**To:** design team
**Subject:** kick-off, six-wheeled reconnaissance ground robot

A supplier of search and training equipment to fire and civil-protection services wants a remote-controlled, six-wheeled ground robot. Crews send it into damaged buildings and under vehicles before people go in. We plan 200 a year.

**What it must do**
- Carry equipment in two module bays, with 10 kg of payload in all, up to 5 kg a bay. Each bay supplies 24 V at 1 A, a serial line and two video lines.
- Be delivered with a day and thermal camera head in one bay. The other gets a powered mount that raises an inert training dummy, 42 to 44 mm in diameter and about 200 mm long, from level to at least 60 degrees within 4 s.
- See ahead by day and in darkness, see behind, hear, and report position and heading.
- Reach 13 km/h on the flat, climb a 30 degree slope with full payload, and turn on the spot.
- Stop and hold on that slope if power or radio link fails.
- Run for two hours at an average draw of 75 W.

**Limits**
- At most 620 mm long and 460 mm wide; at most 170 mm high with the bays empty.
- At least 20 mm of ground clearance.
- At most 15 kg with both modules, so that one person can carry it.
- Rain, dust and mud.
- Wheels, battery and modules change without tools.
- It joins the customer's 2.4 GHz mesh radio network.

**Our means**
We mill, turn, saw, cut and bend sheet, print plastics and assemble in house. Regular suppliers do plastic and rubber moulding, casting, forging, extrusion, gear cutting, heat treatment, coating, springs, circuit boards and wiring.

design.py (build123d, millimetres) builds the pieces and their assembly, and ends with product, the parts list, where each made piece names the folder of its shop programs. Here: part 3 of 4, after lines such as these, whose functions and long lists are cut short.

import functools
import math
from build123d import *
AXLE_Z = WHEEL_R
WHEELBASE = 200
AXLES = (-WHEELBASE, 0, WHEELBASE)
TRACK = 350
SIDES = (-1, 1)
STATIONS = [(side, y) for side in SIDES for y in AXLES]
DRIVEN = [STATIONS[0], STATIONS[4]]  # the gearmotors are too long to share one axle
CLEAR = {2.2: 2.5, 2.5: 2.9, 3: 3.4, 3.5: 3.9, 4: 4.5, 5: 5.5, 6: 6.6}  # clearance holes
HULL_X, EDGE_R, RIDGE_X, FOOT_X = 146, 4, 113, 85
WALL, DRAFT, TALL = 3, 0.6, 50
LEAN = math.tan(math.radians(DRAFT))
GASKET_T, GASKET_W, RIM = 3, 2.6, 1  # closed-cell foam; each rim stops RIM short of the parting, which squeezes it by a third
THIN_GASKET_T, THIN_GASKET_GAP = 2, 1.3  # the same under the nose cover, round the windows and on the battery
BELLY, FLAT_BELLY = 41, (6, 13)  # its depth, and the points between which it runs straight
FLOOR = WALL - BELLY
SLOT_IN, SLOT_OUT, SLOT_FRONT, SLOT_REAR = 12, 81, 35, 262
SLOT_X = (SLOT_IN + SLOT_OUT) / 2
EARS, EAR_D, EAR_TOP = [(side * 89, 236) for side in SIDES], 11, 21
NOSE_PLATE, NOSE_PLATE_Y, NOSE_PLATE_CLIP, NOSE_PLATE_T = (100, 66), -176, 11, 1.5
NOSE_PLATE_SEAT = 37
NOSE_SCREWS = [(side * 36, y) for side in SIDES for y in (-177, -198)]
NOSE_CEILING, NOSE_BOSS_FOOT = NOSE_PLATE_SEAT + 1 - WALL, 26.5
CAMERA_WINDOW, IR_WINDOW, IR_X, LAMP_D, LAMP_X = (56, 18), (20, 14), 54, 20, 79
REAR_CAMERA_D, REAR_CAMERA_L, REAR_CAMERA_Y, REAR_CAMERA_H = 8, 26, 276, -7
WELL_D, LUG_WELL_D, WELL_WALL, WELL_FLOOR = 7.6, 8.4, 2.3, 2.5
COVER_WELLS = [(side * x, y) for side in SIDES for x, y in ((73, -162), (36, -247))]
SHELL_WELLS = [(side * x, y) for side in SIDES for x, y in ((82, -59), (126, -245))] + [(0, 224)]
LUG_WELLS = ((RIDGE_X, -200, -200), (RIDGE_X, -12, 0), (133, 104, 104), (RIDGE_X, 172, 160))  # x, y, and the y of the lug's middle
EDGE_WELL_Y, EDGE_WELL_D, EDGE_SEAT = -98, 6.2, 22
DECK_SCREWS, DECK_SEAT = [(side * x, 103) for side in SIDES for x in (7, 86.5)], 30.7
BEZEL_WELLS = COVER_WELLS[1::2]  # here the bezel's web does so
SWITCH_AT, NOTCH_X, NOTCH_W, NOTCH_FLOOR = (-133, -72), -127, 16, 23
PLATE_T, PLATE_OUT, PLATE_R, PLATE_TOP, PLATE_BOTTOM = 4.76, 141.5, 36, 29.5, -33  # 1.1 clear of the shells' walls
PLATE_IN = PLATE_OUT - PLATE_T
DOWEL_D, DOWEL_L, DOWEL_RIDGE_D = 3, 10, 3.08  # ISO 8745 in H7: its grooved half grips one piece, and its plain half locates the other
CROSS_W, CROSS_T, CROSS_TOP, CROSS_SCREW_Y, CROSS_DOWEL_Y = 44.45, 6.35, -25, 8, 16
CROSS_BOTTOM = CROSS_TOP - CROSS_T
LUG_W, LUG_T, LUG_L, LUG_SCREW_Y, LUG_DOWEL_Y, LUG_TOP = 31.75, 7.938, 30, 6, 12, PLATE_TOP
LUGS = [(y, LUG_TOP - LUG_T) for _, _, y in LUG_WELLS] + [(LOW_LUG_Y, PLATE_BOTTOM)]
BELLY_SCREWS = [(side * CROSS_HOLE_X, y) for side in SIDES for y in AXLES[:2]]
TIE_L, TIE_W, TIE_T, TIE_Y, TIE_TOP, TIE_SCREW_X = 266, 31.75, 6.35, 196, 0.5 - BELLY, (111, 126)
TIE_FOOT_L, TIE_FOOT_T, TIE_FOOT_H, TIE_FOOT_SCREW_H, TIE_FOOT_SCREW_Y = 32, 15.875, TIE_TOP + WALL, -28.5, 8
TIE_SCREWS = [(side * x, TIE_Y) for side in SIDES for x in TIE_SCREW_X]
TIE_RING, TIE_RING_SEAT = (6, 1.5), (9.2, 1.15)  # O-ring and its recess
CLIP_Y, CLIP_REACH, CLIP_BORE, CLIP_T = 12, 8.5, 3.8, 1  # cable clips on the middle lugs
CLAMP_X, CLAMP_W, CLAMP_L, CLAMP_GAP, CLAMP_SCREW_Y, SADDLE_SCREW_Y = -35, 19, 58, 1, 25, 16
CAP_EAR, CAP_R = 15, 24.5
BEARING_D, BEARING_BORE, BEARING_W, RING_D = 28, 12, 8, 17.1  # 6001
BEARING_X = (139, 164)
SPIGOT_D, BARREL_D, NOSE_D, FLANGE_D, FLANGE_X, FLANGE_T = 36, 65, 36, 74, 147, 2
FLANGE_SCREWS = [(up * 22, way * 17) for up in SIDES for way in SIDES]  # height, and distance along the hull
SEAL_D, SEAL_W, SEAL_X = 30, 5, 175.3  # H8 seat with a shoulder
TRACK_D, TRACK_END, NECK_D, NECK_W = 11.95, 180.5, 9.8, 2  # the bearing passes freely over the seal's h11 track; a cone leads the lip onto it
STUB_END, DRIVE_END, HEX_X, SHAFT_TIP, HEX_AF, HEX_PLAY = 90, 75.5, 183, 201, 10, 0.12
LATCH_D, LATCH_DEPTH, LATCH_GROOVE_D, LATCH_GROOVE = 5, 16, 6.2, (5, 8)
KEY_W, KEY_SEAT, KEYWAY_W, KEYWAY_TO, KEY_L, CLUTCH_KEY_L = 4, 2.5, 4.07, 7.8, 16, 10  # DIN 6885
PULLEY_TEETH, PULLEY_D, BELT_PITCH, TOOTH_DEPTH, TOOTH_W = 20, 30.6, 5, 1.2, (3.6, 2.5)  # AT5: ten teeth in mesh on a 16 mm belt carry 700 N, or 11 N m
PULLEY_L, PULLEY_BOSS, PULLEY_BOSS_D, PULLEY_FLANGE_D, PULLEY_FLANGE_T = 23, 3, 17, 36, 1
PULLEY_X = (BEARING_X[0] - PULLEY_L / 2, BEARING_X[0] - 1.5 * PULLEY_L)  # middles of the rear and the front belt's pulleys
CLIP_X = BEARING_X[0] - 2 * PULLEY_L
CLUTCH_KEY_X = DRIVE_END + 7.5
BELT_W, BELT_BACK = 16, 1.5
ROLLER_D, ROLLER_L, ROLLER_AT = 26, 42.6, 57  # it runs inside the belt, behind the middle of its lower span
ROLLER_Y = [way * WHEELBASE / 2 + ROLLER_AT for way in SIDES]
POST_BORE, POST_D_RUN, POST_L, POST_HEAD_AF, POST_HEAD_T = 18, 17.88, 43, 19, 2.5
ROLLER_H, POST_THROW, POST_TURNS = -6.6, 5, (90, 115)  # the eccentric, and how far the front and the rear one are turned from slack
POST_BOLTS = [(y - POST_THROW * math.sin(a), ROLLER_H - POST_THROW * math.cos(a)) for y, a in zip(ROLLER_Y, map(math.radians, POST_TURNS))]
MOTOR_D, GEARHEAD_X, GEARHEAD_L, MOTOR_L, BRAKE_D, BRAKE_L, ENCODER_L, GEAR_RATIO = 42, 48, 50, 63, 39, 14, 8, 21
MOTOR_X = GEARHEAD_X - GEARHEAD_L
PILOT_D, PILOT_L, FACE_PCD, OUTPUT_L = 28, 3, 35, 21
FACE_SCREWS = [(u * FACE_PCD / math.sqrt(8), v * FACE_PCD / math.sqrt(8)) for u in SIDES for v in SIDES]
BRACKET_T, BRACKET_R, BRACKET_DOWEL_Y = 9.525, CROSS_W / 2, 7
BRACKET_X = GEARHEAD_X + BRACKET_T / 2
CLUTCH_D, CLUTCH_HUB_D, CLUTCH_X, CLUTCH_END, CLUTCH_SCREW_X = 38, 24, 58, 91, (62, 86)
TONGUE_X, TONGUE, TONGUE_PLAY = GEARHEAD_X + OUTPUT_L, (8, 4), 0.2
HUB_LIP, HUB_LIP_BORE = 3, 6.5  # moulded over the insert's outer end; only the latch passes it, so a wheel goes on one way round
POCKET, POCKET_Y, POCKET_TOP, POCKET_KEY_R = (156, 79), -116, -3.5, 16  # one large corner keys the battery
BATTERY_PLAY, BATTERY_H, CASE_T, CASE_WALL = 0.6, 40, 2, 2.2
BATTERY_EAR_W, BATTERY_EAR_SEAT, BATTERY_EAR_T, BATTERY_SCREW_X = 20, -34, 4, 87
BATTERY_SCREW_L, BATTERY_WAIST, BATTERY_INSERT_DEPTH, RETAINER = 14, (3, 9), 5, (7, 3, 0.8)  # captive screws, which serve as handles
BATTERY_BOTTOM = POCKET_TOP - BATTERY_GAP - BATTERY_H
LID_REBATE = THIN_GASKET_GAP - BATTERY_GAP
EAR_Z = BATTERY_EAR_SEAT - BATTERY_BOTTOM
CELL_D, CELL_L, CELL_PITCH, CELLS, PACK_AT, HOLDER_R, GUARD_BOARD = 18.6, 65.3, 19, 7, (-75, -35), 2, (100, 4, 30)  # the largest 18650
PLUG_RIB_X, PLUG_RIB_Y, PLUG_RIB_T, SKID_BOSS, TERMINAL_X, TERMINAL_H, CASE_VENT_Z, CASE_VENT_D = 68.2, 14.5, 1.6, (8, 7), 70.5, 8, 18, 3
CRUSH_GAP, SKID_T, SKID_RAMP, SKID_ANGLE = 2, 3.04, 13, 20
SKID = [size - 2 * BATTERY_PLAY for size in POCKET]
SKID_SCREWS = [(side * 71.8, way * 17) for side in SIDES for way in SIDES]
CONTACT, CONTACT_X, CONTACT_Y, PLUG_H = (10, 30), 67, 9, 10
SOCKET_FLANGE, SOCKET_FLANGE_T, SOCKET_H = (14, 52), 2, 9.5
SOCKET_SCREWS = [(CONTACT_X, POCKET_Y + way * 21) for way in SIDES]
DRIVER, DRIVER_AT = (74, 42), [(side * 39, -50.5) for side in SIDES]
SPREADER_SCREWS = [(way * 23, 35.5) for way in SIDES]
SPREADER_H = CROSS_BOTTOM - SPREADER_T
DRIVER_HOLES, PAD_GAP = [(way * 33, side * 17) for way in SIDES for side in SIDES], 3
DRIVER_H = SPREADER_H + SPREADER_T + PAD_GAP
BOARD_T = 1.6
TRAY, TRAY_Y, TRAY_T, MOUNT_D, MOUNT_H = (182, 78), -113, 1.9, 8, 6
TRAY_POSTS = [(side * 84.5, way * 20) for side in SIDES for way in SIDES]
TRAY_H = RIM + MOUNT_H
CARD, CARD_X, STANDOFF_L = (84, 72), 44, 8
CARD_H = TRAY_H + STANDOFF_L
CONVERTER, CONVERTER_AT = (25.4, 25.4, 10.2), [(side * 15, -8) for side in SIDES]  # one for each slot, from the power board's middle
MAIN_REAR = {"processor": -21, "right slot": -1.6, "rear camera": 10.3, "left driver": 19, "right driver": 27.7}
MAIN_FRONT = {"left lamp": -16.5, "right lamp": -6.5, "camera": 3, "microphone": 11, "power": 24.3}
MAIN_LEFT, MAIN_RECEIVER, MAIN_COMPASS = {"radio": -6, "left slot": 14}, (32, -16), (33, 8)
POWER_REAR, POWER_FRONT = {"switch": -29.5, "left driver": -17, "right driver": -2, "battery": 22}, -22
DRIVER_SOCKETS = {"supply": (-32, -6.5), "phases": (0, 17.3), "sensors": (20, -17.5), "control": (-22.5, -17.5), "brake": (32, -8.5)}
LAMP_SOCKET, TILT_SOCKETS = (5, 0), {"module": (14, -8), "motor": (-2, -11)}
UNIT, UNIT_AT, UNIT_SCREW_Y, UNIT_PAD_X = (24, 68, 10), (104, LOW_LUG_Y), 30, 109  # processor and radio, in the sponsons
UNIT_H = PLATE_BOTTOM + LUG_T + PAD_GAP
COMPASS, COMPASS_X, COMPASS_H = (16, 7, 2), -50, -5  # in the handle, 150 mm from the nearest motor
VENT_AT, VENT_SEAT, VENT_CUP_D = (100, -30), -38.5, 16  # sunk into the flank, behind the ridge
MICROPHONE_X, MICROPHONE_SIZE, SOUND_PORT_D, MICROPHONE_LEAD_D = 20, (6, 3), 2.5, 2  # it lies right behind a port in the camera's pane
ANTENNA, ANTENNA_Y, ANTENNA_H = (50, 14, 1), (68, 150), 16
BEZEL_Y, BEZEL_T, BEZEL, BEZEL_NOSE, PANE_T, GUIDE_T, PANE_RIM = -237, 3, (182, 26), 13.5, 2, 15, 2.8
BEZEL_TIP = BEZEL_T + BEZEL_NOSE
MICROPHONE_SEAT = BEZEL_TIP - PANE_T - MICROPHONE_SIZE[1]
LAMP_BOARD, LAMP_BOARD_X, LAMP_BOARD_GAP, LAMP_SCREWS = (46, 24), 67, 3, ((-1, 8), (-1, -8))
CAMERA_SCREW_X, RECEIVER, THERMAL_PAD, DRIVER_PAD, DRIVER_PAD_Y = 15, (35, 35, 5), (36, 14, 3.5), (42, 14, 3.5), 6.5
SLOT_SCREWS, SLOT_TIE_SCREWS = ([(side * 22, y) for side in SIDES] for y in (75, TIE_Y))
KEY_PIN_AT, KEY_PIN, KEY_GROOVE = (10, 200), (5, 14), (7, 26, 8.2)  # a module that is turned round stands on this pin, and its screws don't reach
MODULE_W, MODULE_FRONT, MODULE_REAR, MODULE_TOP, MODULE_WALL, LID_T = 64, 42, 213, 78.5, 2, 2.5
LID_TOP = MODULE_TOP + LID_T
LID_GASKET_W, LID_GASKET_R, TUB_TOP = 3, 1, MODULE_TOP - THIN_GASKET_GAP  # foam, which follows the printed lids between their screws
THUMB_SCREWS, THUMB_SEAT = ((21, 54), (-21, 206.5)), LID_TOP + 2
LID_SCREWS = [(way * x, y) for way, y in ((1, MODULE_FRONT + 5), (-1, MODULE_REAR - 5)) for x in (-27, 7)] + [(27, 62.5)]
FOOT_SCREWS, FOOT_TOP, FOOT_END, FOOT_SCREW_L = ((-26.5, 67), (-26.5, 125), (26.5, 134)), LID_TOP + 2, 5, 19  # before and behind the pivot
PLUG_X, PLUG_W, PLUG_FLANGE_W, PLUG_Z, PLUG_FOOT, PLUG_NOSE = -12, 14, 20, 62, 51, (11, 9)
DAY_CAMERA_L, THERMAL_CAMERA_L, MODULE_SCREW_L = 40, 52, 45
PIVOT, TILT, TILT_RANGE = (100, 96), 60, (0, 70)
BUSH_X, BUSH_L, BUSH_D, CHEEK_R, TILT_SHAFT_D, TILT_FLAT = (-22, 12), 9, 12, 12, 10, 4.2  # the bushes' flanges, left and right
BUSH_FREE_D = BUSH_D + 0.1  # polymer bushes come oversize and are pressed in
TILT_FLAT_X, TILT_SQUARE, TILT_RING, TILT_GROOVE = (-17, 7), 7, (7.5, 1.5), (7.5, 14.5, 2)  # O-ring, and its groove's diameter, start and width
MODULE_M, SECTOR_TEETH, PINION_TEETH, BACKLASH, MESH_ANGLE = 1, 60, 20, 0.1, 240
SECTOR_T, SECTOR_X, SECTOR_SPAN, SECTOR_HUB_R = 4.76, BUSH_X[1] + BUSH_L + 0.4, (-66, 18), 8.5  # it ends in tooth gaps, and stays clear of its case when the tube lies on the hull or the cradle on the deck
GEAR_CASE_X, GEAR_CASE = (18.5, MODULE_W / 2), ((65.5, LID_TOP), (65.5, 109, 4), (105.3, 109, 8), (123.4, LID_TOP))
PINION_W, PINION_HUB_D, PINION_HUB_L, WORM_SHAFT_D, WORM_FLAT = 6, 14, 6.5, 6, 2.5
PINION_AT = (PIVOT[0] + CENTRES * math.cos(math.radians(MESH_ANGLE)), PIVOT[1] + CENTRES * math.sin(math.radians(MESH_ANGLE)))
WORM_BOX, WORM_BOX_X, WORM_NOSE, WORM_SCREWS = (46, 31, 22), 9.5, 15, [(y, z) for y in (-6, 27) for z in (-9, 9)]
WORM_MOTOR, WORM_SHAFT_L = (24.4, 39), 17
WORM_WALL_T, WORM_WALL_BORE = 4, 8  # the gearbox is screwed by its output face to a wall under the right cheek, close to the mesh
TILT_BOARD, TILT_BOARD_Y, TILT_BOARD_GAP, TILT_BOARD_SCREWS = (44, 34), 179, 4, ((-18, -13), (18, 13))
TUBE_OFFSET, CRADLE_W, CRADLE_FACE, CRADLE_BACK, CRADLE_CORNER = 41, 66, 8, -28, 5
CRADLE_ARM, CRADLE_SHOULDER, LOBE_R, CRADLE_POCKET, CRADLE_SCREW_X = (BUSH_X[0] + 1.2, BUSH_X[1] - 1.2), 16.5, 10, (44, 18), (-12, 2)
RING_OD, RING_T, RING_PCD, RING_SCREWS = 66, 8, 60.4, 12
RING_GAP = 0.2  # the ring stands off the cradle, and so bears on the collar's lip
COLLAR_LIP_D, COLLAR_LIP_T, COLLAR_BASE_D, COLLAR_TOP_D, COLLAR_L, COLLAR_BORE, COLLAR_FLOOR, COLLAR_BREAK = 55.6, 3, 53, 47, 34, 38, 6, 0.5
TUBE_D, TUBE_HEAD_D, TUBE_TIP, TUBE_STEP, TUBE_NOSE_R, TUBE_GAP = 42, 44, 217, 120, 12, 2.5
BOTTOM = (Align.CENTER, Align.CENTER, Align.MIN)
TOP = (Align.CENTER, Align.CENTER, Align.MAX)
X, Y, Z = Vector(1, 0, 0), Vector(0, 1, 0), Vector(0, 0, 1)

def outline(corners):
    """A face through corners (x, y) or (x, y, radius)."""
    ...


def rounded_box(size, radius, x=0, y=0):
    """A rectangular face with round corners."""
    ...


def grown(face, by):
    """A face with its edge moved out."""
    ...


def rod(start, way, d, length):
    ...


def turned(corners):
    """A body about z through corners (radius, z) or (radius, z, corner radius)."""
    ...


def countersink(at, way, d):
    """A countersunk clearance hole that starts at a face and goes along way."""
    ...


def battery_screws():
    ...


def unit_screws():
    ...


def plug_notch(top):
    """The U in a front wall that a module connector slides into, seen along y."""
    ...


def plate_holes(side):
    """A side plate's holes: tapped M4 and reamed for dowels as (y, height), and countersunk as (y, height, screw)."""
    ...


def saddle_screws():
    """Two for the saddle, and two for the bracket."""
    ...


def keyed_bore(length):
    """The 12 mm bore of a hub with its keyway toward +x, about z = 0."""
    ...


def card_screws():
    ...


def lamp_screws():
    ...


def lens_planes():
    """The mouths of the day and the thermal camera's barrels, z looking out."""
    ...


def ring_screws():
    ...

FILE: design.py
def make_lip_seal():
    r, bore = SEAL_D / 2, TRACK_D / 2 - 0.2
    with BuildPart() as piece:
        add(turned([(r, 0), (r, SEAL_W), (bore, SEAL_W), (bore, SEAL_W - 0.6), (bore + 1, SEAL_W - 1.5), (bore, 1.5), (bore + 2, 1), (bore + 2.5, SEAL_W - 1.5), (r - 1.8, SEAL_W - 1.5), (r - 1.8, 0)]))
    return piece.part


def make_key(length):
    """It lies on a shaft along z, toward +x."""
    with BuildPart() as piece:
        with BuildSketch(Plane.YZ.offset(BEARING_BORE / 2 - KEY_SEAT)):
            SlotOverall(length, KEY_W, rotation=90)
        extrude(amount=KEY_W)
    return piece.part


def tooth_face():
    """A belt's tooth, pointing along +y."""
    root, tip = (w / 2 for w in TOOTH_W)
    return outline([(-root, -0.2), (root, -0.2), (tip, TOOTH_DEPTH), (-tip, TOOTH_DEPTH)])


def make_pulley():
    """Its boss points to +z, and bears on the bearing or the next pulley."""
    end, r, flange = PULLEY_L / 2, PULLEY_D / 2, PULLEY_FLANGE_D / 2
    low, high = PULLEY_FLANGE_T - end, end - PULLEY_BOSS - PULLEY_FLANGE_T
    with BuildPart() as piece:
        add(turned([(0, -end), (flange, -end), (flange, low), (r, low), (r, high), (flange, high), (flange, end - PULLEY_BOSS), (PULLEY_BOSS_D / 2, end - PULLEY_BOSS), (PULLEY_BOSS_D / 2, end), (0, end)]))
        with BuildSketch(Plane.XY.offset(low)):
            with PolarLocations(r, PULLEY_TEETH):
                add(tooth_face().rotate(Axis.Z, 90))
        extrude(amount=high - low, mode=Mode.SUBTRACT)
        add(keyed_bore(PULLEY_L), mode=Mode.SUBTRACT)
    return piece.part


def make_belt():
    """x runs along the hull and y up. Its teeth are drawn only where they run free"""
    wheels = [(Vector(-WHEELBASE / 2, 0), PULLEY_D / 2), (Vector(ROLLER_AT, ROLLER_H), ROLLER_D / 2 + TOOTH_DEPTH), (Vector(WHEELBASE / 2, 0), PULLEY_D / 2)]
    pairs = list(zip(wheels, wheels[1:] + wheels[:1]))
    outward = [(b - a).normalized().rotate(Axis.Z, -math.degrees(math.acos((r - s) / (b - a).length))) for (a, r), (b, s) in pairs]
    spans = [(a + n * r, b + n * s) for ((a, r), (b, s)), n in zip(pairs, outward)]
    middles = [-X, (outward[0] + outward[1]).normalized(), X]
    inside = Face(Wire([Edge.make_line(*span) for span in spans] + [Edge.make_three_point_arc(spans[k - 1][1], c + middles[k] * r, spans[k][0]) for k, (c, r) in enumerate(wheels)]))
    runs = [(*spans[0][::-1], outward[0], 1), (*spans[1], outward[1], 1), (*spans[2], outward[2], 2)]
    teeth = [Plane(a + (b - a).normalized() * k * BELT_PITCH, n.rotate(Axis.Z, 90), Z) * tooth_face() for a, b, n, first in runs for k in range(first, int((b - a).length / BELT_PITCH) - 1)]
    with BuildPart() as piece:
        with BuildSketch():
            add(grown(inside, BELT_BACK))
            add(inside, mode=Mode.SUBTRACT)
            add([*teeth, Plane(wheels[1][0] + middles[1] * wheels[1][1], middles[1].rotate(Axis.Z, 90), Z) * tooth_face()])
        extrude(amount=BELT_W / 2, both=True)
    return piece.part


def make_gearhead_case():
    r, pilot = MOTOR_D / 2, PILOT_D / 2 - 0.01
    with BuildPart() as piece:
        add(turned([(5, 0), (r, 0), (r, GEARHEAD_L), (pilot, GEARHEAD_L), (pilot, GEARHEAD_L + PILOT_L), (6.03, GEARHEAD_L + PILOT_L), (6.03, GEARHEAD_L - 10), (r - 3, GEARHEAD_L - 10), (r - 3, 4), (5, 4)]))
        add([rod((x, y, GEARHEAD_L), -Z, 4, 8) for x, y in FACE_SCREWS], mode=Mode.SUBTRACT)
    return piece.part


def make_gearhead_carrier():
    r, end = MOTOR_D / 2 - 3.2, GEARHEAD_L + OUTPUT_L
    with BuildPart() as piece:
        add(turned([(4.7, 4.1), (r, 4.1), (r, GEARHEAD_L - 10.1), (6, GEARHEAD_L - 10.1), (6, end - 0.5), (5.5, end), (0, end), (0, 20), (4.7, 20)]))
        with Locations((0, 0, end - 7)):
            add(make_key(CLUTCH_KEY_L))
    return piece.part


def make_motor_stator():
    r = MOTOR_D / 2
    with BuildPart() as piece:
        add(turned([(3.03, 0), (r, 0), (r, -MOTOR_L), (3.03, -MOTOR_L), (3.03, 6 - MOTOR_L), (10.5, 6 - MOTOR_L), (10.5, -6), (3.03, -6)]))
    return piece.part


def make_motor_rotor():
    """With the gearhead's first sun wheel on its shaft."""
    with BuildPart() as piece:
        add(turned([(0, 19), (4.5, 19), (4.5, 6), (3, 6), (3, -6.1), (10, -6.1), (10, 6.1 - MOTOR_L), (3, 6.1 - MOTOR_L), (3, -4 - MOTOR_L - BRAKE_L), (0, -4 - MOTOR_L - BRAKE_L)]))
    return piece.part


def make_motor_brake():
    """Springs apply it, and its coil lifts it. Through the gearhead it holds 6.3 N m a side: the loaded robot on 45 degrees."""
    with BuildPart() as piece:
        add(turned([(3.1, -MOTOR_L), (BRAKE_D / 2, -MOTOR_L), (BRAKE_D / 2, -MOTOR_L - BRAKE_L), (3.1, -MOTOR_L - BRAKE_L)]))
    return piece.part


def make_motor_encoder():
    start = -MOTOR_L - BRAKE_L
    with BuildPart() as piece:
        add(turned([(3.3, start), (18, start), (18, start - ENCODER_L, 1.5), (0, start - ENCODER_L), (0, start - 5), (3.3, start - 5)]))
    return piece.part


def make_clutch_hub():
    """The gearhead's half of the Oldham coupling; z is the distance from the hull's middle."""
    r, hub = CLUTCH_D / 2, CLUTCH_HUB_D / 2
    with BuildPart() as piece:
        add(turned([(0, CLUTCH_X), (hub, CLUTCH_X), (hub, TONGUE_X - 3), (r, TONGUE_X - 3), (r, TONGUE_X + TONGUE[1]), (0, TONGUE_X + TONGUE[1])]))
        with Locations(*((0, way * (TONGUE[0] + r) / 2, TONGUE_X) for way in SIDES)):
            Box(CLUTCH_D, r, TONGUE[1], align=BOTTOM, mode=Mode.SUBTRACT)
        add([Pos(0, 0, (CLUTCH_X + TONGUE_X) / 2) * keyed_bore(TONGUE_X - CLUTCH_X + 0.4), rod((0, 0, CLUTCH_SCREW_X[0]), X, 4, hub)], mode=Mode.SUBTRACT)
    return piece.part

def make_slip_clutch():
    """The shaft's half, with the friction pack and the Oldham disc. Its slot stands upright, and the gearmotor drops into it."""
    r, hub, start = CLUTCH_D / 2, CLUTCH_HUB_D / 2, TONGUE_X + TONGUE_PLAY
    with BuildPart() as piece:
        add(turned([(0, start), (r, start), (r, CLUTCH_END - 10), (hub, CLUTCH_END - 10), (hub, CLUTCH_END), (0, CLUTCH_END)]))
        with Locations((0, 0, start)):
            Box(CLUTCH_D, TONGUE[0] + 0.04, TONGUE[1], align=BOTTOM, mode=Mode.SUBTRACT)
        add([Pos(0, 0, (DRIVE_END + CLUTCH_END) / 2) * keyed_bore(CLUTCH_END - DRIVE_END + 0.4), rod((0, 0, CLUTCH_SCREW_X[1]), X, 4, hub)], mode=Mode.SUBTRACT)
    return piece.part


def make_wheel_latch():
    """A ball-lock pin: its two balls sink in while the button is pressed."""
    r = LATCH_D / 2 - 0.03
    with BuildPart() as piece:
        add(turned([(0, -15), (r - 0.6, -15), (r, -14), (r, 0), (8.5, 0), (8.5, 3, 1.5), (3.8, 3), (3.8, 2), (3.4, 2), (3.4, 4, 0.8), (0, 4)]))
        with Locations(*((way * 1.95, 0, -HUB_LIP - LATCH_GROOVE[0] - 1.1) for way in SIDES)):
            Sphere(1)
    return piece.part


def make_cell_pack():
    """Fourteen 18650 cells in two staggered layers between their holders, with the protection board along one holder and its terminals at the end."""
    (x, y), rise, first = PACK_AT, CELL_PITCH * math.sin(math.pi / 3), CELL_PITCH / 2
    length, corner = (CELLS + 0.5) * CELL_PITCH, (Align.MIN,) * 3
    with BuildPart() as piece:
        add([rod((x + first + (k + (1 - layer) / 2) * CELL_PITCH, y + 1, first + layer * rise), Y, CELL_D, CELL_L) for k in range(CELLS) for layer in (0, 1)])
        holder = rounded_box((length, CELL_PITCH + rise), HOLDER_R, x + length / 2, (CELL_PITCH + rise) / 2)
        extrude([Plane.XZ.offset(-v) * holder for v in (y, y + 1 + CELL_L)], 1, dir=Y)
        with Locations((-GUARD_BOARD[0] / 2, y + 2 + CELL_L, 3)):
            Box(*GUARD_BOARD, align=corner)
        with Locations((TERMINAL_X - 2, 0)):
            Box(10, 2 * CONTACT_Y + 6, TERMINAL_H, align=BOTTOM)
    return piece.part


def make_battery_plug():
    """Shut in between the lid and the case's ribs; funnels lead the pins in. z = 0 is the lid's underside."""
    with BuildPart() as piece:
        extrude(rounded_box(CONTACT, 1), CASE_T)
        Box(CONTACT[0] + 2, CONTACT[1] + 4, PLUG_H, align=TOP)
        with Locations(*((0, way * CONTACT_Y, CASE_T) for way in SIDES)):
            CounterSinkHole(2, 3, 9, 60)
    return piece.part


def make_battery_socket():
    """It goes in from the pocket, so the battery presses its flange onto its seat. z = 0 is the pocket's ceiling."""
    with BuildPart() as piece:
        extrude(rounded_box(SOCKET_FLANGE, 3), SOCKET_FLANGE_T)
        extrude(rounded_box(CONTACT, 1), SOCKET_H)
        add([countersink((0, y - POCKET_Y, 0), Z, 3) for _, y in SOCKET_SCREWS], mode=Mode.SUBTRACT)
        add([Pos(0, way * CONTACT_Y) * turned([(0, 0), (1.98, 0), (1.98, -6.5), (1.1, -8), (0, -8)]) for way in SIDES])
    return piece.part


def make_rubber_mount():
    with BuildPart() as piece:
        add(turned([(0, -4.5), (1.5, -4.5), (1.5, 0), (MOUNT_D / 2, 0), (MOUNT_D / 2, MOUNT_H), (1.5, MOUNT_H), (1.5, 1), (0, 1)]))
    return piece.part


def make_block(size):
    with BuildPart() as piece:
        Box(*size, align=BOTTOM)
    return piece.part


def make_unit():
    """A shielded module on its own small board."""
    with BuildPart() as piece:
        extrude(rounded_box(UNIT[:2], 3), BOARD_T)
        Box(UNIT[0] - 2, UNIT[1] - 18, UNIT[2], align=BOTTOM)
        with Locations(*((0, way * UNIT_SCREW_Y) for way in SIDES)):
            Hole(1.6)
    return piece.part


def make_panel_part(head_d, head_h, length, button):
    """A switch or vent with an M8 x 0.75 body; z = 0 is the panel's face."""
    with BuildPart() as piece:
        add(turned([(0, -length), (4, -length), (4, 0), (head_d / 2, 0), (head_d / 2, head_h, 0.6), (3.2, head_h), (3.2, head_h + button), (0, head_h + button)]))
    return piece.part


def make_puck(d, length):
    with BuildPart() as piece:
        Cylinder(d / 2, length, align=BOTTOM)
    return piece.part


def make_front_camera():
    """It looks along +z; z = 0 is the bezel's back."""
    with BuildPart() as piece:
        Box(22, 22, 7, align=TOP)
        Box(2 * CAMERA_SCREW_X + 6, 8, BOARD_T, align=TOP)
        Cylinder(6, BEZEL_TIP - PANE_T - 0.5, align=BOTTOM)
        with Locations(*((side * CAMERA_SCREW_X, 0) for side in SIDES)):
            Hole(CLEAR[2.2] / 2)
    return piece.part


def make_bullet_camera(d, length, rim):
    """It looks along +z, with a rim in front of z = 0 and its glass set back."""
    r = d / 2
    with BuildPart() as piece:
        add(turned([(0, -length), (r, -length), (r, 0), (r + rim, 0), (r + rim, 1), (0.8 * r, 1), (0.7 * r, -1), (0.3 * r, -0.3), (0, -0.2)]))
    return piece.part


def connector(top, front, wall_front, wall_rear, rear, play):
    """A connector that slides down into the U of a wall, with a flange on each side of it."""
    with BuildPart() as piece:
        extrude(Pos(0, front, 0) * (Plane.XZ * (grown(plug_notch(top + play), -play))), rear - front, dir=Y)
        for a, b in ((front, wall_front), (wall_rear, rear)):
            with Locations((0, a, top)):
                Box(PLUG_FLANGE_W, b - a, top - PLUG_FOOT + 2, align=(Align.CENTER, Align.MIN, Align.MAX))
    return piece.part


def make_slot_socket():
    with BuildPart() as piece:
        add(connector(AXLE_Z - RIM, SLOT_FRONT - 5.5, SLOT_FRONT - WALL, SLOT_FRONT + 0.3, SLOT_FRONT + 2.5, 0.1))
        with Locations((0, SLOT_FRONT - 4, PLUG_Z)):
            Box(PLUG_NOSE[0] + 0.2, 10, PLUG_NOSE[1] + 0.2, align=(Align.CENTER, Align.MIN, Align.CENTER), mode=Mode.SUBTRACT)
        mouth = [edge for edge in piece.edges().group_by(Axis.Y)[-1] if (edge.center() - Vector(0, SLOT_FRONT + 2.5, PLUG_Z)).length < PLUG_NOSE[0] / 2 + 1]
        chamfer(mouth, 1)
    return piece.part


def make_module_plug():
    """Bonded into its U in the leaning wall, under the lid's gasket; the slot's rails bring it to the socket."""
    with BuildPart() as piece:
        add(connector(TUB_TOP, MODULE_FRONT - 2, MODULE_FRONT - 0.1, MODULE_FRONT + MODULE_WALL + 0.35, MODULE_FRONT + 6, 0.1))
        with Locations((0, SLOT_FRONT - 3, PLUG_Z)):
            Box(PLUG_NOSE[0], 10, PLUG_NOSE[1], align=(Align.CENTER, Align.MIN, Align.CENTER))
        chamfer(piece.edges().group_by(Axis.Y)[0], 1)
    return piece.part


def make_tilt_gearmotor():
    """Worm gearbox, motor and encoder; the origin is on the output shaft, in the mounting face."""
    length, height, width = WORM_BOX
    with BuildPart() as piece:
        extrude(Plane.YZ * rounded_box((length, height), 3, length / 2 - WORM_NOSE), width, dir=-X)
        add(rod((-width / 2, length - WORM_NOSE, 0), Y, *WORM_MOTOR))
        add([rod((0, y, z), -X, 3, 6) for y, z in WORM_SCREWS] + [rod((0, 0, 0), -X, WORM_SHAFT_D + 0.06, width - 3), rod((-5.9, 0, 0), -X, 13.2, 8.2)], mode=Mode.SUBTRACT)
    return piece.part


def make_tilt_output():
    """The worm wheel and its shaft; z = 0 is the gearbox's mounting face."""
    with BuildPart() as piece:
        add([rod((0, 0, WORM_SHAFT_L), -Z, WORM_SHAFT_D - 0.02, WORM_SHAFT_L + WORM_BOX[2] - 3.1), rod((0, 0, -6), -Z, 13, 8)])
        with Locations((WORM_FLAT, 0, 1)):
            Box(2, WORM_SHAFT_D, 20, align=(Align.MIN, Align.CENTER, Align.MIN), mode=Mode.SUBTRACT)
    return piece.part


def make_tilt_bush():
    with BuildPart() as piece:
        add(turned([(TILT_SHAFT_D / 2 + 0.02, -1), (9, -1), (9, 0), (BUSH_FREE_D / 2, 0), (BUSH_FREE_D / 2, BUSH_L), (TILT_SHAFT_D / 2 + 0.02, BUSH_L)]))
    return piece.part


def make_o_ring(bore, cord):
    with BuildPart() as piece:
        Torus((bore + cord) / 2, cord / 2)
    return piece.part


# ================================================================ Where everything stands


def at(x, y, z, way=Z, clock=None):
    """A place whose z points along way, and whose x along clock."""
    return Plane((x, y, z), clock or (Z if abs(way.X) > 0.5 else X), way).location


def hull(x=0, y=0, h=0, way=Z, clock=None):
    """A place by its height over the parting."""
    return at(x, y, AXLE_Z + h, way, clock)


def axle(station, x=0):
    """A place on a wheel's axis, x from the hull's middle, with z outward and x up."""
    return hull(station[0] * x, station[1], 0, X * station[0])


def on_yz(angle):
    return Y.rotate(Axis.X, angle)


FLIP = Rot(180, 0, 0)
IDLE = [station for station in STATIONS if station not in DRIVEN]
PULLEYS = [((side, AXLES[k]), plane) for side in SIDES for k, plane in ((0, 1), (1, 1), (1, 0), (2, 0))]
SPACERS = [((side, AXLES[k]), plane) for side in SIDES for k, plane in ((0, 0), (2, 1))]
ROLLERS = [(side, y) for side in SIDES for y in ROLLER_Y]
ECCENTRICS = [Z.rotate(Axis.X, 180 - turn) for side in SIDES for turn in POST_TURNS]
CLAMPS = [hull(side * CLAMP_X, y, 0, X, Y) for side, y in DRIVEN]
BRACKETS = [hull(side * GEARHEAD_X, y, 0, X * side, Y * side) for side, y in DRIVEN]
GEARMOTORS = [axle(station, MOTOR_X) for station in DRIVEN]
CLUTCHES = [axle(station) for station in DRIVEN]
DRIVERS = [hull(x, y, DRIVER_H, Z, -X) for x, y in DRIVER_AT]
WHEELS = [axle(station, TRACK / 2) for station in STATIONS]
SLOTS = [Pos(side * SLOT_X, 0, 0) for side in SIDES]
CAMERA_SLOT, TILT_SLOT = SLOTS
BEZEL_AT = hull(0, BEZEL_Y, 0, -Y)
PANES = BEZEL_AT * Pos(0, 0, BEZEL_TIP)
BATTERY = hull(0, POCKET_Y, BATTERY_BOTTOM)
CRADLE = TILT_SLOT * at(0, *PIVOT, on_yz(180 - TILT))
TUBE = CRADLE * Pos(0, TUBE_OFFSET, CRADLE_FACE)
TILT_SHAFT = TILT_SLOT * at(0, *PIVOT, X, on_yz(180 - TILT))
PINION = TILT_SLOT * at(SECTOR_X + (SECTOR_T + PINION_W) / 2, *PINION_AT, -X, on_yz(MESH_ANGLE))
TILT_CARD = TILT_SLOT * at(0, TILT_BOARD_Y, MODULE_TOP - TILT_BOARD_GAP, -Z, -X)
LENSES = [CAMERA_SLOT * plane.location for plane in lens_planes()]
SPONSON_WALL = SLOT_OUT + WALL + LEAN * ANTENNA_H
SUNK = {d: [hull(side * PLATE_OUT, y, h, X * side) for side in SIDES for y, h, size in plate_holes(side)[2] if size == d] for d in (3, 4)}
CLIPS = [hull(side * RIDGE_X, CLIP_Y, LUG_TOP, Z, X * -side) for side in SIDES]
COMPASS_WALL = SLOT_REAR + WALL - 0.3 - LEAN * COMPASS_H

PLACES = {  # gaskets are drawn uncompressed, sunk into the faces that squeeze them
    "Lower shell": [hull()],
    "Upper shell": [hull()],
    "Nose cover": [hull()],
    "Nose plate": [hull(h=NOSE_PLATE_SEAT)],
    "Nose insert": [hull(x, y, NOSE_PLATE_SEAT) for x, y in NOSE_SCREWS],
    "Seam gasket": [hull()],
    "Satellite receiver": [hull(0, NOSE_PLATE_Y, NOSE_CEILING - RECEIVER[2])],
    "Compass": [hull(COMPASS_X, COMPASS_WALL, COMPASS_H, on_yz(DRAFT))],
    "Nose plate screw": [hull(x, y, NOSE_PLATE_SEAT + NOSE_PLATE_T) for x, y in NOSE_SCREWS],
    "Nose gasket": [hull(way=Z * side, clock=X * side) for side in SIDES],
    "Tail gasket": [hull()],
    "Slot gasket": [hull(way=Z * side, clock=X * side) for side in SIDES],
    "Side gasket": [hull(side * (HULL_X - WALL / 2 - 0.3), way * WHEELBASE / 2) for side in SIDES for way in SIDES],
    "Shell insert": [hull(x, y, -RIM if (x, y) in BEZEL_WELLS else RIM) for x, y in COVER_WELLS + SHELL_WELLS],
    "Small insert": [hull(x, y, RIM) for x, y in DECK_SCREWS + EARS] + [hull(x, TRAY_Y + y, RIM) for x, y in TRAY_POSTS] + [hull(x, y, POCKET_TOP + SOCKET_FLANGE_T, -Z) for x, y in SOCKET_SCREWS],
    "Battery insert": [hull(x, y, BATTERY_EAR_SEAT + BATTERY_INSERT_DEPTH, -Z) for x, y in battery_screws()],
    "Cover screw": [hull(x, y, RIM - 0.3 + WELL_FLOOR) for x, y in COVER_WELLS],
    "Shell screw": [hull(x, y, RIM - 0.3 + WELL_FLOOR) for x, y in SHELL_WELLS] + [hull(side * x, y, LUG_TOP + WELL_FLOOR) for side in SIDES for x, y, _ in LUG_WELLS],
    "Edge screw": [hull(side * (PLATE_OUT - PLATE_T / 2), EDGE_WELL_Y, EDGE_SEAT + WELL_FLOOR) for side in SIDES],
    "Deck screw": [hull(x, y, DECK_SEAT) for x, y in DECK_SCREWS],
    "Ear screw": [hull(x, y, EAR_TOP) for x, y in EARS],
    "Left side plate": [hull(-PLATE_OUT, 0, 0, X, Y)],
    "Right side plate": [hull(PLATE_IN, 0, 0, X, Y)],
    "Cross member": [hull(0, y, CROSS_BOTTOM, Z, X * side) for side, y in DRIVEN],
    "Shell lug": [hull(side * PLATE_IN, y, h, Z, X * -side) for side in SIDES for y, h in LUGS],
    "Cable clip": CLIPS,
    "Clip screw": [clip * Pos(0, 0, 2 * CLIP_T) for clip in CLIPS],
    "Frame screw": SUNK[3],
    "Frame dowel": [hull(side * (PLATE_OUT - 0.2), y, h, X * -side) for side in SIDES for y, h in plate_holes(side)[1]],
    "Tie foot": [hull(side * PLATE_IN, TIE_Y, TIE_FOOT_H, Z, X * -side) for side in SIDES],
    "Tie foot screw": SUNK[4],
    "Tie ring": [hull(x, y, TIE_FOOT_H - TIE_RING_SEAT[1] / 2) for x, y in TIE_SCREWS],
    "Rear tie": [hull(0, TIE_Y, TIE_TOP - TIE_T)],
    "Tie screw": [hull(x, y, TIE_TOP - TIE_T, -Z) for x, y in TIE_SCREWS],
    "Slot tie screw": [slot * hull(x, y, TIE_TOP - TIE_T, -Z) for slot in SLOTS for x, y in SLOT_TIE_SCREWS],
    "Belly screw": [hull(x, y, CROSS_BOTTOM - WALL, -Z) for x, y in BELLY_SCREWS],
    "Motor bracket": BRACKETS,
    "Bracket dowel": [hull(side * BRACKET_X, y + way * BRACKET_DOWEL_Y, CROSS_TOP - DOWEL_L / 2) for side, y in DRIVEN for way in SIDES],
    "Gearhead screw": [bracket * Pos(x, y, BRACKET_T) for bracket in BRACKETS for x, y in FACE_SCREWS],
    "Motor saddle": CLAMPS,
    "Motor cap": CLAMPS,
    "Saddle screw": [hull(side * x, y + along, CROSS_BOTTOM, -Z) for side, y in DRIVEN for x, along in saddle_screws()],
    "Cap screw": [clamp * at(way * CLAMP_SCREW_Y, CAP_EAR, 0, Y) for clamp in CLAMPS for way in SIDES],
    "Tensioner post": [hull(side * PLATE_IN, y, ROLLER_H, X * -side, eccentric) for (side, y), eccentric in zip(ROLLERS, ECCENTRICS)],
    "Tensioner roller": [hull(side * (PLATE_IN - (POST_L - ROLLER_L) / 2), y, ROLLER_H, X * -side) for side, y in ROLLERS],
    "Tensioner screw": [hull(side * (PLATE_IN - POST_L - POST_HEAD_T), y, h, X * -side) for side in SIDES for y, h in POST_BOLTS],
    "Bearing housing": [axle(station) for station in STATIONS],
    "Flange gasket": [axle(station, HULL_X - WALL) for station in STATIONS],
    "Flange screw": [axle(station, FLANGE_X + FLANGE_T) * Pos(x, y) for station in STATIONS for x, y in FLANGE_SCREWS],
    "Bearing outer ring": [axle(station, x) for station in STATIONS for x in BEARING_X],
    "Bearing inner ring": [axle(station, x) for station in STATIONS for x in BEARING_X],
    "Bore circlip": [axle(station, BEARING_X[1] + BEARING_W) for station in STATIONS],
    "Bearing spacer": [axle(station, BEARING_X[0] + BEARING_W) for station in STATIONS],
    "Lip seal": [axle(station, SEAL_X) for station in STATIONS],
    "Drive shaft": [axle(station) for station in DRIVEN],
    "Stub shaft": [axle(station) for station in IDLE],
    "Pulley": [axle(station, PULLEY_X[plane]) for station, plane in PULLEYS],
    "Pulley key": [axle(station, PULLEY_X[plane]) for station, plane in PULLEYS],
    "Pulley spacer": [axle(station, PULLEY_X[plane] - PULLEY_L / 2) for station, plane in SPACERS],
    "Shaft circlip": [axle(station, CLIP_X - 1) for station in STATIONS],
    "Belt": [hull(side * (PULLEY_X[way < 0] - PULLEY_BOSS / 2), way * WHEELBASE / 2, 0, X, Y) for side in SIDES for way in SIDES],
    "Clutch key": [axle(station, CLUTCH_KEY_X) for station in DRIVEN],
    "Slip clutch": CLUTCHES,
    "Clutch hub": CLUTCHES,
    "Clutch screw": [clutch * at(BEARING_BORE / 2 - KEY_SEAT + KEY_W + 4, 0, x, X) for clutch in CLUTCHES for x in CLUTCH_SCREW_X],
    "Gearhead case": GEARMOTORS,
    "Gearhead carrier": GEARMOTORS,
    "Motor stator": GEARMOTORS,
    "Motor rotor": GEARMOTORS,
    "Motor brake": GEARMOTORS,
    "Motor encoder": GEARMOTORS,
    "Wheel": WHEELS,
    "Tyre": WHEELS,
    "Hub insert": [axle(station, HEX_X) for station in STATIONS],
    "Wheel latch": [axle(station, SHAFT_TIP + HUB_LIP) for station in STATIONS],
    "Battery case": [BATTERY],
    "Battery lid": [BATTERY * Pos(0, 0, BATTERY_H - CASE_T)],
    "Battery gasket": [BATTERY * Pos(0, 0, BATTERY_H - LID_REBATE - (THIN_GASKET_T - THIN_GASKET_GAP) / 2)],
    "Cell pack": [BATTERY * Pos(0, 0, CASE_T)],
    "Battery vent": [BATTERY * at(SKID[0] / 2 - CASE_WALL + LEAN * (CASE_VENT_Z - EAR_Z), 0, CASE_VENT_Z, -X.rotate(Axis.Y, DRAFT), Y)],
    "Skid insert": [BATTERY * at(x, y, -CRUSH_GAP, -Z) for x, y in SKID_SCREWS],
    "Skid plate": [BATTERY * Pos(0, 0, -CRUSH_GAP - SKID_T)],
    "Skid screw": [BATTERY * at(x, y, -CRUSH_GAP - SKID_T, -Z) for x, y in SKID_SCREWS],
    "Battery plug": [BATTERY * Pos(CONTACT_X, 0, BATTERY_H - CASE_T)],
    "Battery socket": [hull(CONTACT_X, POCKET_Y, POCKET_TOP)],
    "Socket screw": [hull(x, y, POCKET_TOP, -Z) for x, y in SOCKET_SCREWS],
    "Battery screw": [hull(x, y, BATTERY_EAR_SEAT - BATTERY_EAR_T, -Z, Y) for x, y in battery_screws()],
    "Screw retainer": [hull(x, y, BATTERY_EAR_SEAT - RETAINER[2] - 0.2) for x, y in battery_screws()],
    "Heat spreader": [hull(x, y, SPREADER_H) for x, y in DRIVER_AT],
    "Spreader screw": [hull(u + x, v + y, SPREADER_H, -Z) for u, v in DRIVER_AT for x, y in SPREADER_SCREWS],
    "Thermal pad": [hull(side * UNIT_PAD_X, UNIT_AT[1], UNIT_H - PAD_GAP, Z, Y) for side in SIDES],
    "Driver pad": [driver * Pos(0, DRIVER_PAD_Y, -PAD_GAP) for driver in DRIVERS],
    "Driver spacer": [driver * Pos(x, y, -PAD_GAP) for driver in DRIVERS for x, y in DRIVER_HOLES],
    "Motor driver": DRIVERS,
    "Driver screw": [driver * Pos(x, y, BOARD_T) for driver in DRIVERS for x, y in DRIVER_HOLES],
    "Rubber mount": [hull(x, TRAY_Y + y, RIM) for x, y in TRAY_POSTS],
    "Board tray": [hull(0, TRAY_Y, TRAY_H)],
    "Tray screw": [hull(x, TRAY_Y + y, TRAY_H + TRAY_T) for x, y in TRAY_POSTS],
    "Standoff": [hull(x, TRAY_Y + y, TRAY_H) for x, y in card_screws()],
    "Main board": [hull(-CARD_X, TRAY_Y, CARD_H)],
    "Power board": [hull(CARD_X, TRAY_Y, CARD_H)],
    "Bay converter": [hull(CARD_X + x, TRAY_Y + y, CARD_H + BOARD_T) for x, y in CONVERTER_AT],
    "Board screw": [hull(x, TRAY_Y + y, CARD_H + BOARD_T) for x, y in card_screws()],
    "Radio": [hull(-UNIT_AT[0], UNIT_AT[1], UNIT_H)],
    "Processor": [hull(*UNIT_AT, UNIT_H)],
    "Unit screw": [hull(x, y, UNIT_H + BOARD_T) for x, y in unit_screws()],
    "Radio antenna": [hull(-SPONSON_WALL, y, ANTENNA_H, -X.rotate(Axis.Y, -DRAFT), Y) for y in ANTENNA_Y],
    "Main switch": [hull(*SWITCH_AT, NOTCH_FLOOR)],
    "Pressure vent": [hull(*VENT_AT, VENT_SEAT, -Z)],
    "Panel nut": [hull(*SWITCH_AT, NOTCH_FLOOR - WALL, -Z, Y), hull(*VENT_AT, VENT_SEAT + WALL)],
    "Microphone": [BEZEL_AT * at(MICROPHONE_X, 0, MICROPHONE_SEAT)],
    "Rear camera": [hull(0, REAR_CAMERA_Y, REAR_CAMERA_H, Y)],
    "Camera bezel": [BEZEL_AT],
    "Bezel gasket": [PANES * Pos(0, 0, -GASKET_T)],
    "Camera pane": [PANES * Pos(0, 0, -PANE_T)],
    "Infrared pane": [PANES * Pos(side * IR_X, 0, -GUIDE_T) for side in SIDES],
    "Lamp pane": [PANES * Pos(side * LAMP_X, 0, -GUIDE_T) for side in SIDES],
    "Front camera": [BEZEL_AT],
    "Lamp board": [BEZEL_AT * at(side * LAMP_BOARD_X, 0, -LAMP_BOARD_GAP - BOARD_T, Z, X * side) for side in SIDES],
    "Bezel screw": [BEZEL_AT * at(x, y, -LAMP_BOARD_GAP - BOARD_T, -Z) for x, y in lamp_screws()] + [BEZEL_AT * at(side * CAMERA_SCREW_X, 0, -BOARD_T, -Z) for side in SIDES],
    "Slot plate": [slot * Pos(0, 0, AXLE_Z + FLOOR) for slot in SLOTS],
    "Key pin": [slot * Pos(*KEY_PIN_AT, AXLE_Z + FLOOR) for slot in SLOTS],
    "Slot screw": [slot * hull(x, y, -BELLY, -Z) for slot in SLOTS for x, y in SLOT_SCREWS],
    "Slot socket": [slot * Pos(PLUG_X, 0) for slot in SLOTS],
    "Module base": SLOTS,
    "Module gasket": [slot * Pos(0, 0, (TUB_TOP + MODULE_TOP - THIN_GASKET_T) / 2) for slot in SLOTS],
    "Module plug": [slot * Pos(PLUG_X, 0) for slot in SLOTS],
    "Lid screw": [slot * Pos(x, y, LID_TOP) for slot in SLOTS for x, y in LID_SCREWS],
    "Foot screw": [CAMERA_SLOT * Pos(*FOOT_SCREWS[0], LID_TOP)] + [TILT_SLOT * Pos(x, y, FOOT_TOP) for x, y in FOOT_SCREWS],
    "Module screw": [slot * at(x, y, THUMB_SEAT, Z, X * -math.copysign(1, x)) for slot in SLOTS for x, y in THUMB_SCREWS],
    "Camera hood": [CAMERA_SLOT],
    "Day camera": LENSES[:1],
    "Thermal camera": LENSES[1:],
    "Tilt deck": [TILT_SLOT],
    "Tilt gearmotor": [TILT_SLOT * Pos(WORM_BOX_X, *PINION_AT)],
    "Tilt output": [TILT_SLOT * at(WORM_BOX_X, *PINION_AT, X, on_yz(MESH_ANGLE))],
    "Gearmotor screw": [TILT_SLOT * at(WORM_BOX_X + WORM_WALL_T, PINION_AT[0] + y, PINION_AT[1] + z, X) for y, z in WORM_SCREWS],
    "Pinion": [PINION],
    "Pinion screw": [PINION * at(WORM_FLAT + 4, 0, PINION_W + PINION_HUB_L / 2, X)],
    "Tilt board": [TILT_CARD],
    "Tilt board screw": [TILT_CARD * Pos(x, y, BOARD_T) for x, y in TILT_BOARD_SCREWS],
    "Tilt bush": [TILT_SLOT * at(x, *PIVOT, X * side) for side, x in zip(SIDES, BUSH_X)],
    "Tilt shaft": [TILT_SHAFT],
    "Tilt ring": [TILT_SHAFT * Pos(0, 0, TILT_GROOVE[1] + TILT_GROOVE[2] / 2)],
    "Case plug": [TILT_SLOT * at(GEAR_CASE_X[1], *PIVOT, X)],
    "Sector": [TILT_SLOT * at(SECTOR_X, *PIVOT, X, on_yz(MESH_ANGLE))],
    "Sector washer": [TILT_SHAFT * Pos(0, 0, SECTOR_X + SECTOR_T)],
    "Sector screw": [TILT_SHAFT * Pos(0, 0, SECTOR_X + SECTOR_T + 0.8)],
    "Cradle": [CRADLE],
    "Cradle screw": [CRADLE * Pos(x, 0, TILT_FLAT + 4) for x in CRADLE_SCREW_X],
    "Collar": [TUBE],
    "Clamp ring": [TUBE * Pos(0, 0, RING_GAP)],
    "Ring screw": [TUBE * Pos(x, y, RING_GAP + RING_T) for x, y in ring_screws()],
    "Dummy tube": [TUBE * Pos(0, 0, COLLAR_FLOOR)],
    "Tube ring": [TUBE * Pos(0, 0, COLLAR_L + TUBE_GAP / 2)],
    "Tube screw": [TUBE * FLIP],
}


def copies(name, piece):
    return [place * piece for place in PLACES[name]]


def names(name, *numbers):
    """The names of a piece's copies: those with the given numbers, or all."""
    return [f"{name}-{n}" for n in numbers or range(1, len(PLACES[name]) + 1)]


# ================================================================ Cables

BEND = 3.3  # bend radius over diameter
EDGE_H, UPRIGHT_H = CARD_H + BOARD_T + 2.2, 3.5  # the middle of a socket on a card's edge, and the mouth of an upright one over its board
CARD_FRONT, CARD_REAR, CARD_LEFT = TRAY_Y - CARD[1] / 2, TRAY_Y + CARD[1] / 2, -CARD_X - CARD[0] / 2
RED, DARK, GREY = "red plastic", "black plastic", "grey plastic"
# Diameter, cores and sheath
BATTERY_D, FEED_D, PHASE = 3.5, 3, (2.7, 1, DARK)  # single PTFE wires of 5, 3.3 and 2.5 square millimetres, for 31, 13.5 and 23 A
LINK, SENSORS, SERIAL, PAIR = (3.2, 6, GREY), (2.6, 8, GREY), (2, 3, GREY), (1.6, 2, GREY)
FOUR, VIDEO, MICROPHONE, PROCESSOR, RADIO, SLOT, COAX, TILT_MOTOR = (1.8, 4, GREY), (1.8, 3, DARK), (1.4, 2, DARK), (3.6, 15, GREY), (2.5, 6, GREY), (2.4, 8, DARK), (1.1, 2, DARK), (2, 5, GREY)


def cable(kind, *corners, base=(0, 0, AXLE_Z)):
    """A cable on the hull through corners, which are rounded. Unless a base is given, heights are from the parting."""
    d, cores, finish = kind
    points = [Vector(base) + corner for corner in corners]
    ways = [(b - a).normalized() for a, b in zip(points, points[1:])]
    through = [(points[0], ways[0])]
    for point, a, b in zip(points[1:], ways, ways[1:]):
        half = math.radians(a.get_angle(b)) / 2
        back = BEND * d * math.tan(half)
        through += [(point - a * back, a), (point + (b - a).normalized() * back * math.tan(half / 2), (a + b).normalized()), (point + b * back, b)]
    through.append((points[-1], ways[-1]))
    return {"d": d, "cores": cores, "finish": finish, "through": [["hull", [round(v, 2) for v in point], [round(v, 4) for v in way]] for point, way in through]}


def straight_out(x, y, h, run):
    """The first two corners of a cable that leaves a card's front or rear edge."""
    return (x, y, h), (x, y + math.copysign(run, y - TRAY_Y), h)


def main_rear(name, run):
    return straight_out(MAIN_REAR[name] - CARD_X, CARD_REAR, EDGE_H, run)


def main_front(name, run):
    return straight_out(MAIN_FRONT[name] - CARD_X, CARD_FRONT, EDGE_H, run)


def main_left(name, run):
    return (CARD_LEFT, TRAY_Y + MAIN_LEFT[name], EDGE_H), (CARD_LEFT - run, TRAY_Y + MAIN_LEFT[name], EDGE_H)


def driver_socket(n, name, h, mouth=UPRIGHT_H, across=0, along=0):
    """The last two corners of a cable that comes down from height h into a motor driver."""
    x, y = (a - b for a, b in zip(DRIVER_AT[n], DRIVER_SOCKETS[name]))
    return (x + across, y + along, h), (x + across, y + along, DRIVER_H + BOARD_T + mouth)

def power_cables():
    cables, inlet_h, socket_x = [], POCKET_TOP + SOCKET_H - 2.2, CONTACT_X - CONTACT[0] / 2
    for way, colour in ((1, RED), (-1, DARK)):
        wire, feed, y = (BATTERY_D, 1, colour), (FEED_D, 1, colour), POCKET_Y + way * CONTACT_Y
        cables.append(cable(wire, (TERMINAL_X, y, BATTERY_BOTTOM + CASE_T + TERMINAL_H), (TERMINAL_X, y, BATTERY_BOTTOM + BATTERY_H - CASE_T - PLUG_H)))
        x, lane = CARD_X + POWER_REAR["battery"] + way * 3.6, socket_x - 13.7 + way * 1.9
        cables.append(cable(wire, (socket_x, y, inlet_h), (lane, y, inlet_h), (lane, CARD_REAR + 18, inlet_h), *straight_out(x, CARD_REAR, EDGE_H + 2, 18)[::-1]))
        left, right = (straight_out(CARD_X + POWER_REAR[name] + way * 2.5, CARD_REAR, EDGE_H, run) for name, run in (("left driver", 14 + way * 2.5), ("right driver", 33 - way * 2.5)))
        cables.append(cable(feed, *left, *driver_socket(0, "supply", 2 + way * 4, 9, along=-way * 2.5)))  # the black wire crosses under the red one
        cables.append(cable(feed, right[0], (right[0][0], CARD_REAR + 13, EDGE_H), (*right[1][:2], 10), *driver_socket(1, "supply", 6, 9, along=-way * 2.5)))
    x, y = SWITCH_AT
    cables.append(cable(PAIR, (x, y, NOTCH_FLOOR - 16), (x, y, 0), (x + 13, y, 0), (x + 13, y, 25), (x + 28, y + 4, 25), (-10, y + 4, 25), *straight_out(CARD_X + POWER_REAR["switch"], CARD_REAR, EDGE_H, 9)[::-1]))
    return cables + [cable(LINK, *straight_out(CARD_X + POWER_FRONT, CARD_FRONT, EDGE_H, 14), *main_front("power", 14)[::-1])]


def motor_cables():
    """The front motor's leads leave it on the right, and pass between battery pocket and tray."""
    brake_x = MOTOR_L - MOTOR_X + BRAKE_L / 2
    lead_x, encoder_x, r, front, h = brake_x - 20, brake_x + (BRAKE_L + ENCODER_L) / 2, MOTOR_D / 2, AXLES[0], 3.2
    cables = []
    for step in (-3.5, 0, 3.5):
        lane = DRIVER_AT[1][0] + step
        cables.append(cable(PHASE, (lead_x + step, front + r, h), (lead_x + step, front + 36, h), (lane, CARD_FRONT + 6, h), *driver_socket(1, "phases", h, 10, step)))
        cables.append(cable(PHASE, (step - lead_x, -r, 0), (step - lead_x, -38, 0), *driver_socket(0, "phases", 0, 10, step)))
    return cables + [
        cable(SENSORS, (encoder_x, front + 18, -2), (encoder_x, front + 27, -2), (54, front + 30, -2), (31, CARD_FRONT - 12, 0), (31, CARD_FRONT, h), (31, CARD_REAR, h), *driver_socket(1, "sensors", 0)),
        cable(PAIR, (brake_x, front + BRAKE_D / 2, -5), (brake_x, front + 25.5, -5), (52, front + 29, -5), (27, CARD_FRONT - 18, -4), (27, CARD_FRONT - 4, h), (27, CARD_REAR, h), *driver_socket(1, "brake", 0)),
        cable(SENSORS, (-encoder_x, -18, 4), (-encoder_x, -33, 4), *driver_socket(0, "sensors", -5)),
        cable(PAIR, (-brake_x, -BRAKE_D / 2, -6), *driver_socket(0, "brake", -6)),
        cable(SERIAL, *main_rear("left driver", 10), *driver_socket(0, "control", 10)),
        cable(SERIAL, *main_rear("right driver", 10), (5, -40, 14), (30, -33, 0), *driver_socket(1, "control", -6)),
    ]


def nose_cables():
    lamp_x, lamp_y = LAMP_BOARD_X + LAMP_SOCKET[0], BEZEL_Y + LAMP_BOARD_GAP + BOARD_T + UPRIGHT_H
    lamps = [cable(FOUR, (side * lamp_x, lamp_y, 0), (side * lamp_x, lamp_y + 6, 0), (side * lamp_x, lamp_y + 6, 24), (side * lane, lamp_y + 6, 24), (side * lane, end, 24), *main_front(name, run)[::-1])
             for side, name, lane, end, run in ((-1, "left lamp", 44, -175, 12), (1, "right lamp", 52, -166, 18))]
    x, y = MAIN_RECEIVER[0] - CARD_X, MAIN_RECEIVER[1] + TRAY_Y
    receiver_h = NOSE_CEILING - RECEIVER[2] / 2
    return lamps + [
        cable(VIDEO, (5, BEZEL_Y + 3.5, 11), (5, BEZEL_Y + 3.5, 23.5), (5, AXLES[0] + 18, 23.5), (-28, -165, 23.5), *main_front("camera", 11)[::-1]),
        cable(MICROPHONE, (MICROPHONE_X, BEZEL_Y - MICROPHONE_SEAT, 0), (MICROPHONE_X, BEZEL_Y + 10, 0), (MICROPHONE_X, BEZEL_Y + 10, 23), (MICROPHONE_X, -172, 23), (-20, -160, 23), *main_front("microphone", 9)[::-1]),
        cable(FOUR, (x, NOSE_PLATE_Y + RECEIVER[1] / 2, receiver_h), (x, y, receiver_h), (x, y, CARD_H + BOARD_T + UPRIGHT_H)),
    ]


def tail_cables():
    """They pass over the middle gearmotor into the spine, or through the clips, clear of belts and pulleys, into the sponsons."""
    unit_x, unit_y, unit_top, over, socket_y = UNIT_AT[0] - 5, UNIT_AT[1] - 17, UNIT_H + UNIT[2], 24, SLOT_FRONT - 4.3
    post_y, clip_x, clip_h = SHELL_WELLS[-1][1], RIDGE_X - CLIP_REACH, LUG_TOP + CLIP_BORE / 2 + CLIP_T
    left, right = ([(side * clip_x, -28, clip_h), (side * clip_x, 40, clip_h), (side * unit_x, unit_y, 10), (side * unit_x, unit_y, unit_top)] for side in SIDES)
    past_left, past_right = ([(0, 80, h), (0, post_y - 24, h), (side * 7.6, post_y - 10, h), (side * 7.6, post_y + 8, h)] for side, h in ((-1, 8), (1, 4)))
    x, y = MAIN_COMPASS[0] - CARD_X, MAIN_COMPASS[1] + TRAY_Y
    cables = [
        cable(PROCESSOR, *main_rear("processor", 34), (80, -43, 22), *right),
        cable(RADIO, *main_left("radio", 9), (-96, -104, 29), *left),
        cable(SLOT, *main_left("left slot", 8.5), (-93.6, -85, 27.5), (-91, -45, 27.5), (PLUG_X - SLOT_X, -20, over), (PLUG_X - SLOT_X, socket_y, over), (PLUG_X - SLOT_X, socket_y, -RIM)),
        cable(SLOT, *main_rear("right slot", 25), (2, CARD_REAR + 25, EDGE_H), (PLUG_X + SLOT_X, -36, over + 4), (PLUG_X + SLOT_X, socket_y, over), (PLUG_X + SLOT_X, socket_y, -RIM)),
        cable(VIDEO, *main_rear("rear camera", 14), (-27, -54, over - 0.5), (0, -30, over - 0.5), (0, SLOT_FRONT, over), *past_right, (0, post_y + 19, REAR_CAMERA_H), (0, REAR_CAMERA_Y - REAR_CAMERA_L, REAR_CAMERA_H)),
        cable(FOUR, (x, y, CARD_H + BOARD_T + UPRIGHT_H), (x, y, 27.5), (-4, -30, over + 2), (-4, SLOT_FRONT, over + 2), *past_left, (-4, post_y + 22, 3), (-4, COMPASS_WALL + 4.5, 1),
              (-30, COMPASS_WALL + 4.5, -3), (COMPASS_X + COMPASS[0] / 2, COMPASS_WALL + 1.2, COMPASS_H)),
    ]
    face = -SPONSON_WALL - ANTENNA[2]
    for y, start in zip(ANTENNA_Y, (unit_y + 12, unit_y + 34)):
        cables.append(cable(COAX, (8 - UNIT_AT[0], start, unit_top), (8 - UNIT_AT[0], start, ANTENNA_H), (face - 9, y, ANTENNA_H), (face, y, ANTENNA_H)))
    return cables


def module_cables():
    plug_y, (day, thermal), low = MODULE_FRONT + 6, lens_planes(), PLUG_Z - 4
    day_end, thermal_end = day.origin - day.z_dir * DAY_CAMERA_L, thermal.origin - thermal.z_dir * THERMAL_CAMERA_L
    left, right = (-SLOT_X, 0, 0), (SLOT_X, 0, 0)
    (module_x, module_y), (motor_x, motor_y) = ((-x, TILT_BOARD_Y + y) for x, y in TILT_SOCKETS.values())
    mouth, motor_end = MODULE_TOP - TILT_BOARD_GAP - BOARD_T - UPRIGHT_H, PINION_AT[0] + WORM_BOX[0] - WORM_NOSE + WORM_MOTOR[1]
    return [
        cable(VIDEO, day_end, day_end + Y * 16, (PLUG_X - 3, day_end.Y + 16, low), (PLUG_X - 3, plug_y, low), base=left),
        cable(VIDEO, thermal_end, thermal_end + Y * 8, (PLUG_X + 3, thermal_end.Y + 8, low), (PLUG_X + 3, plug_y, low), base=left),
        cable(FOUR, (PLUG_X - 7, plug_y, PLUG_Z), (PLUG_X - 7, module_y - 30, PLUG_Z), (module_x, module_y, PLUG_Z), (module_x, module_y, mouth), base=right),
        cable(TILT_MOTOR, (motor_x, motor_end, PINION_AT[1]), (motor_x, motor_y, PINION_AT[1]), (motor_x, motor_y, mouth), base=right),
    ]
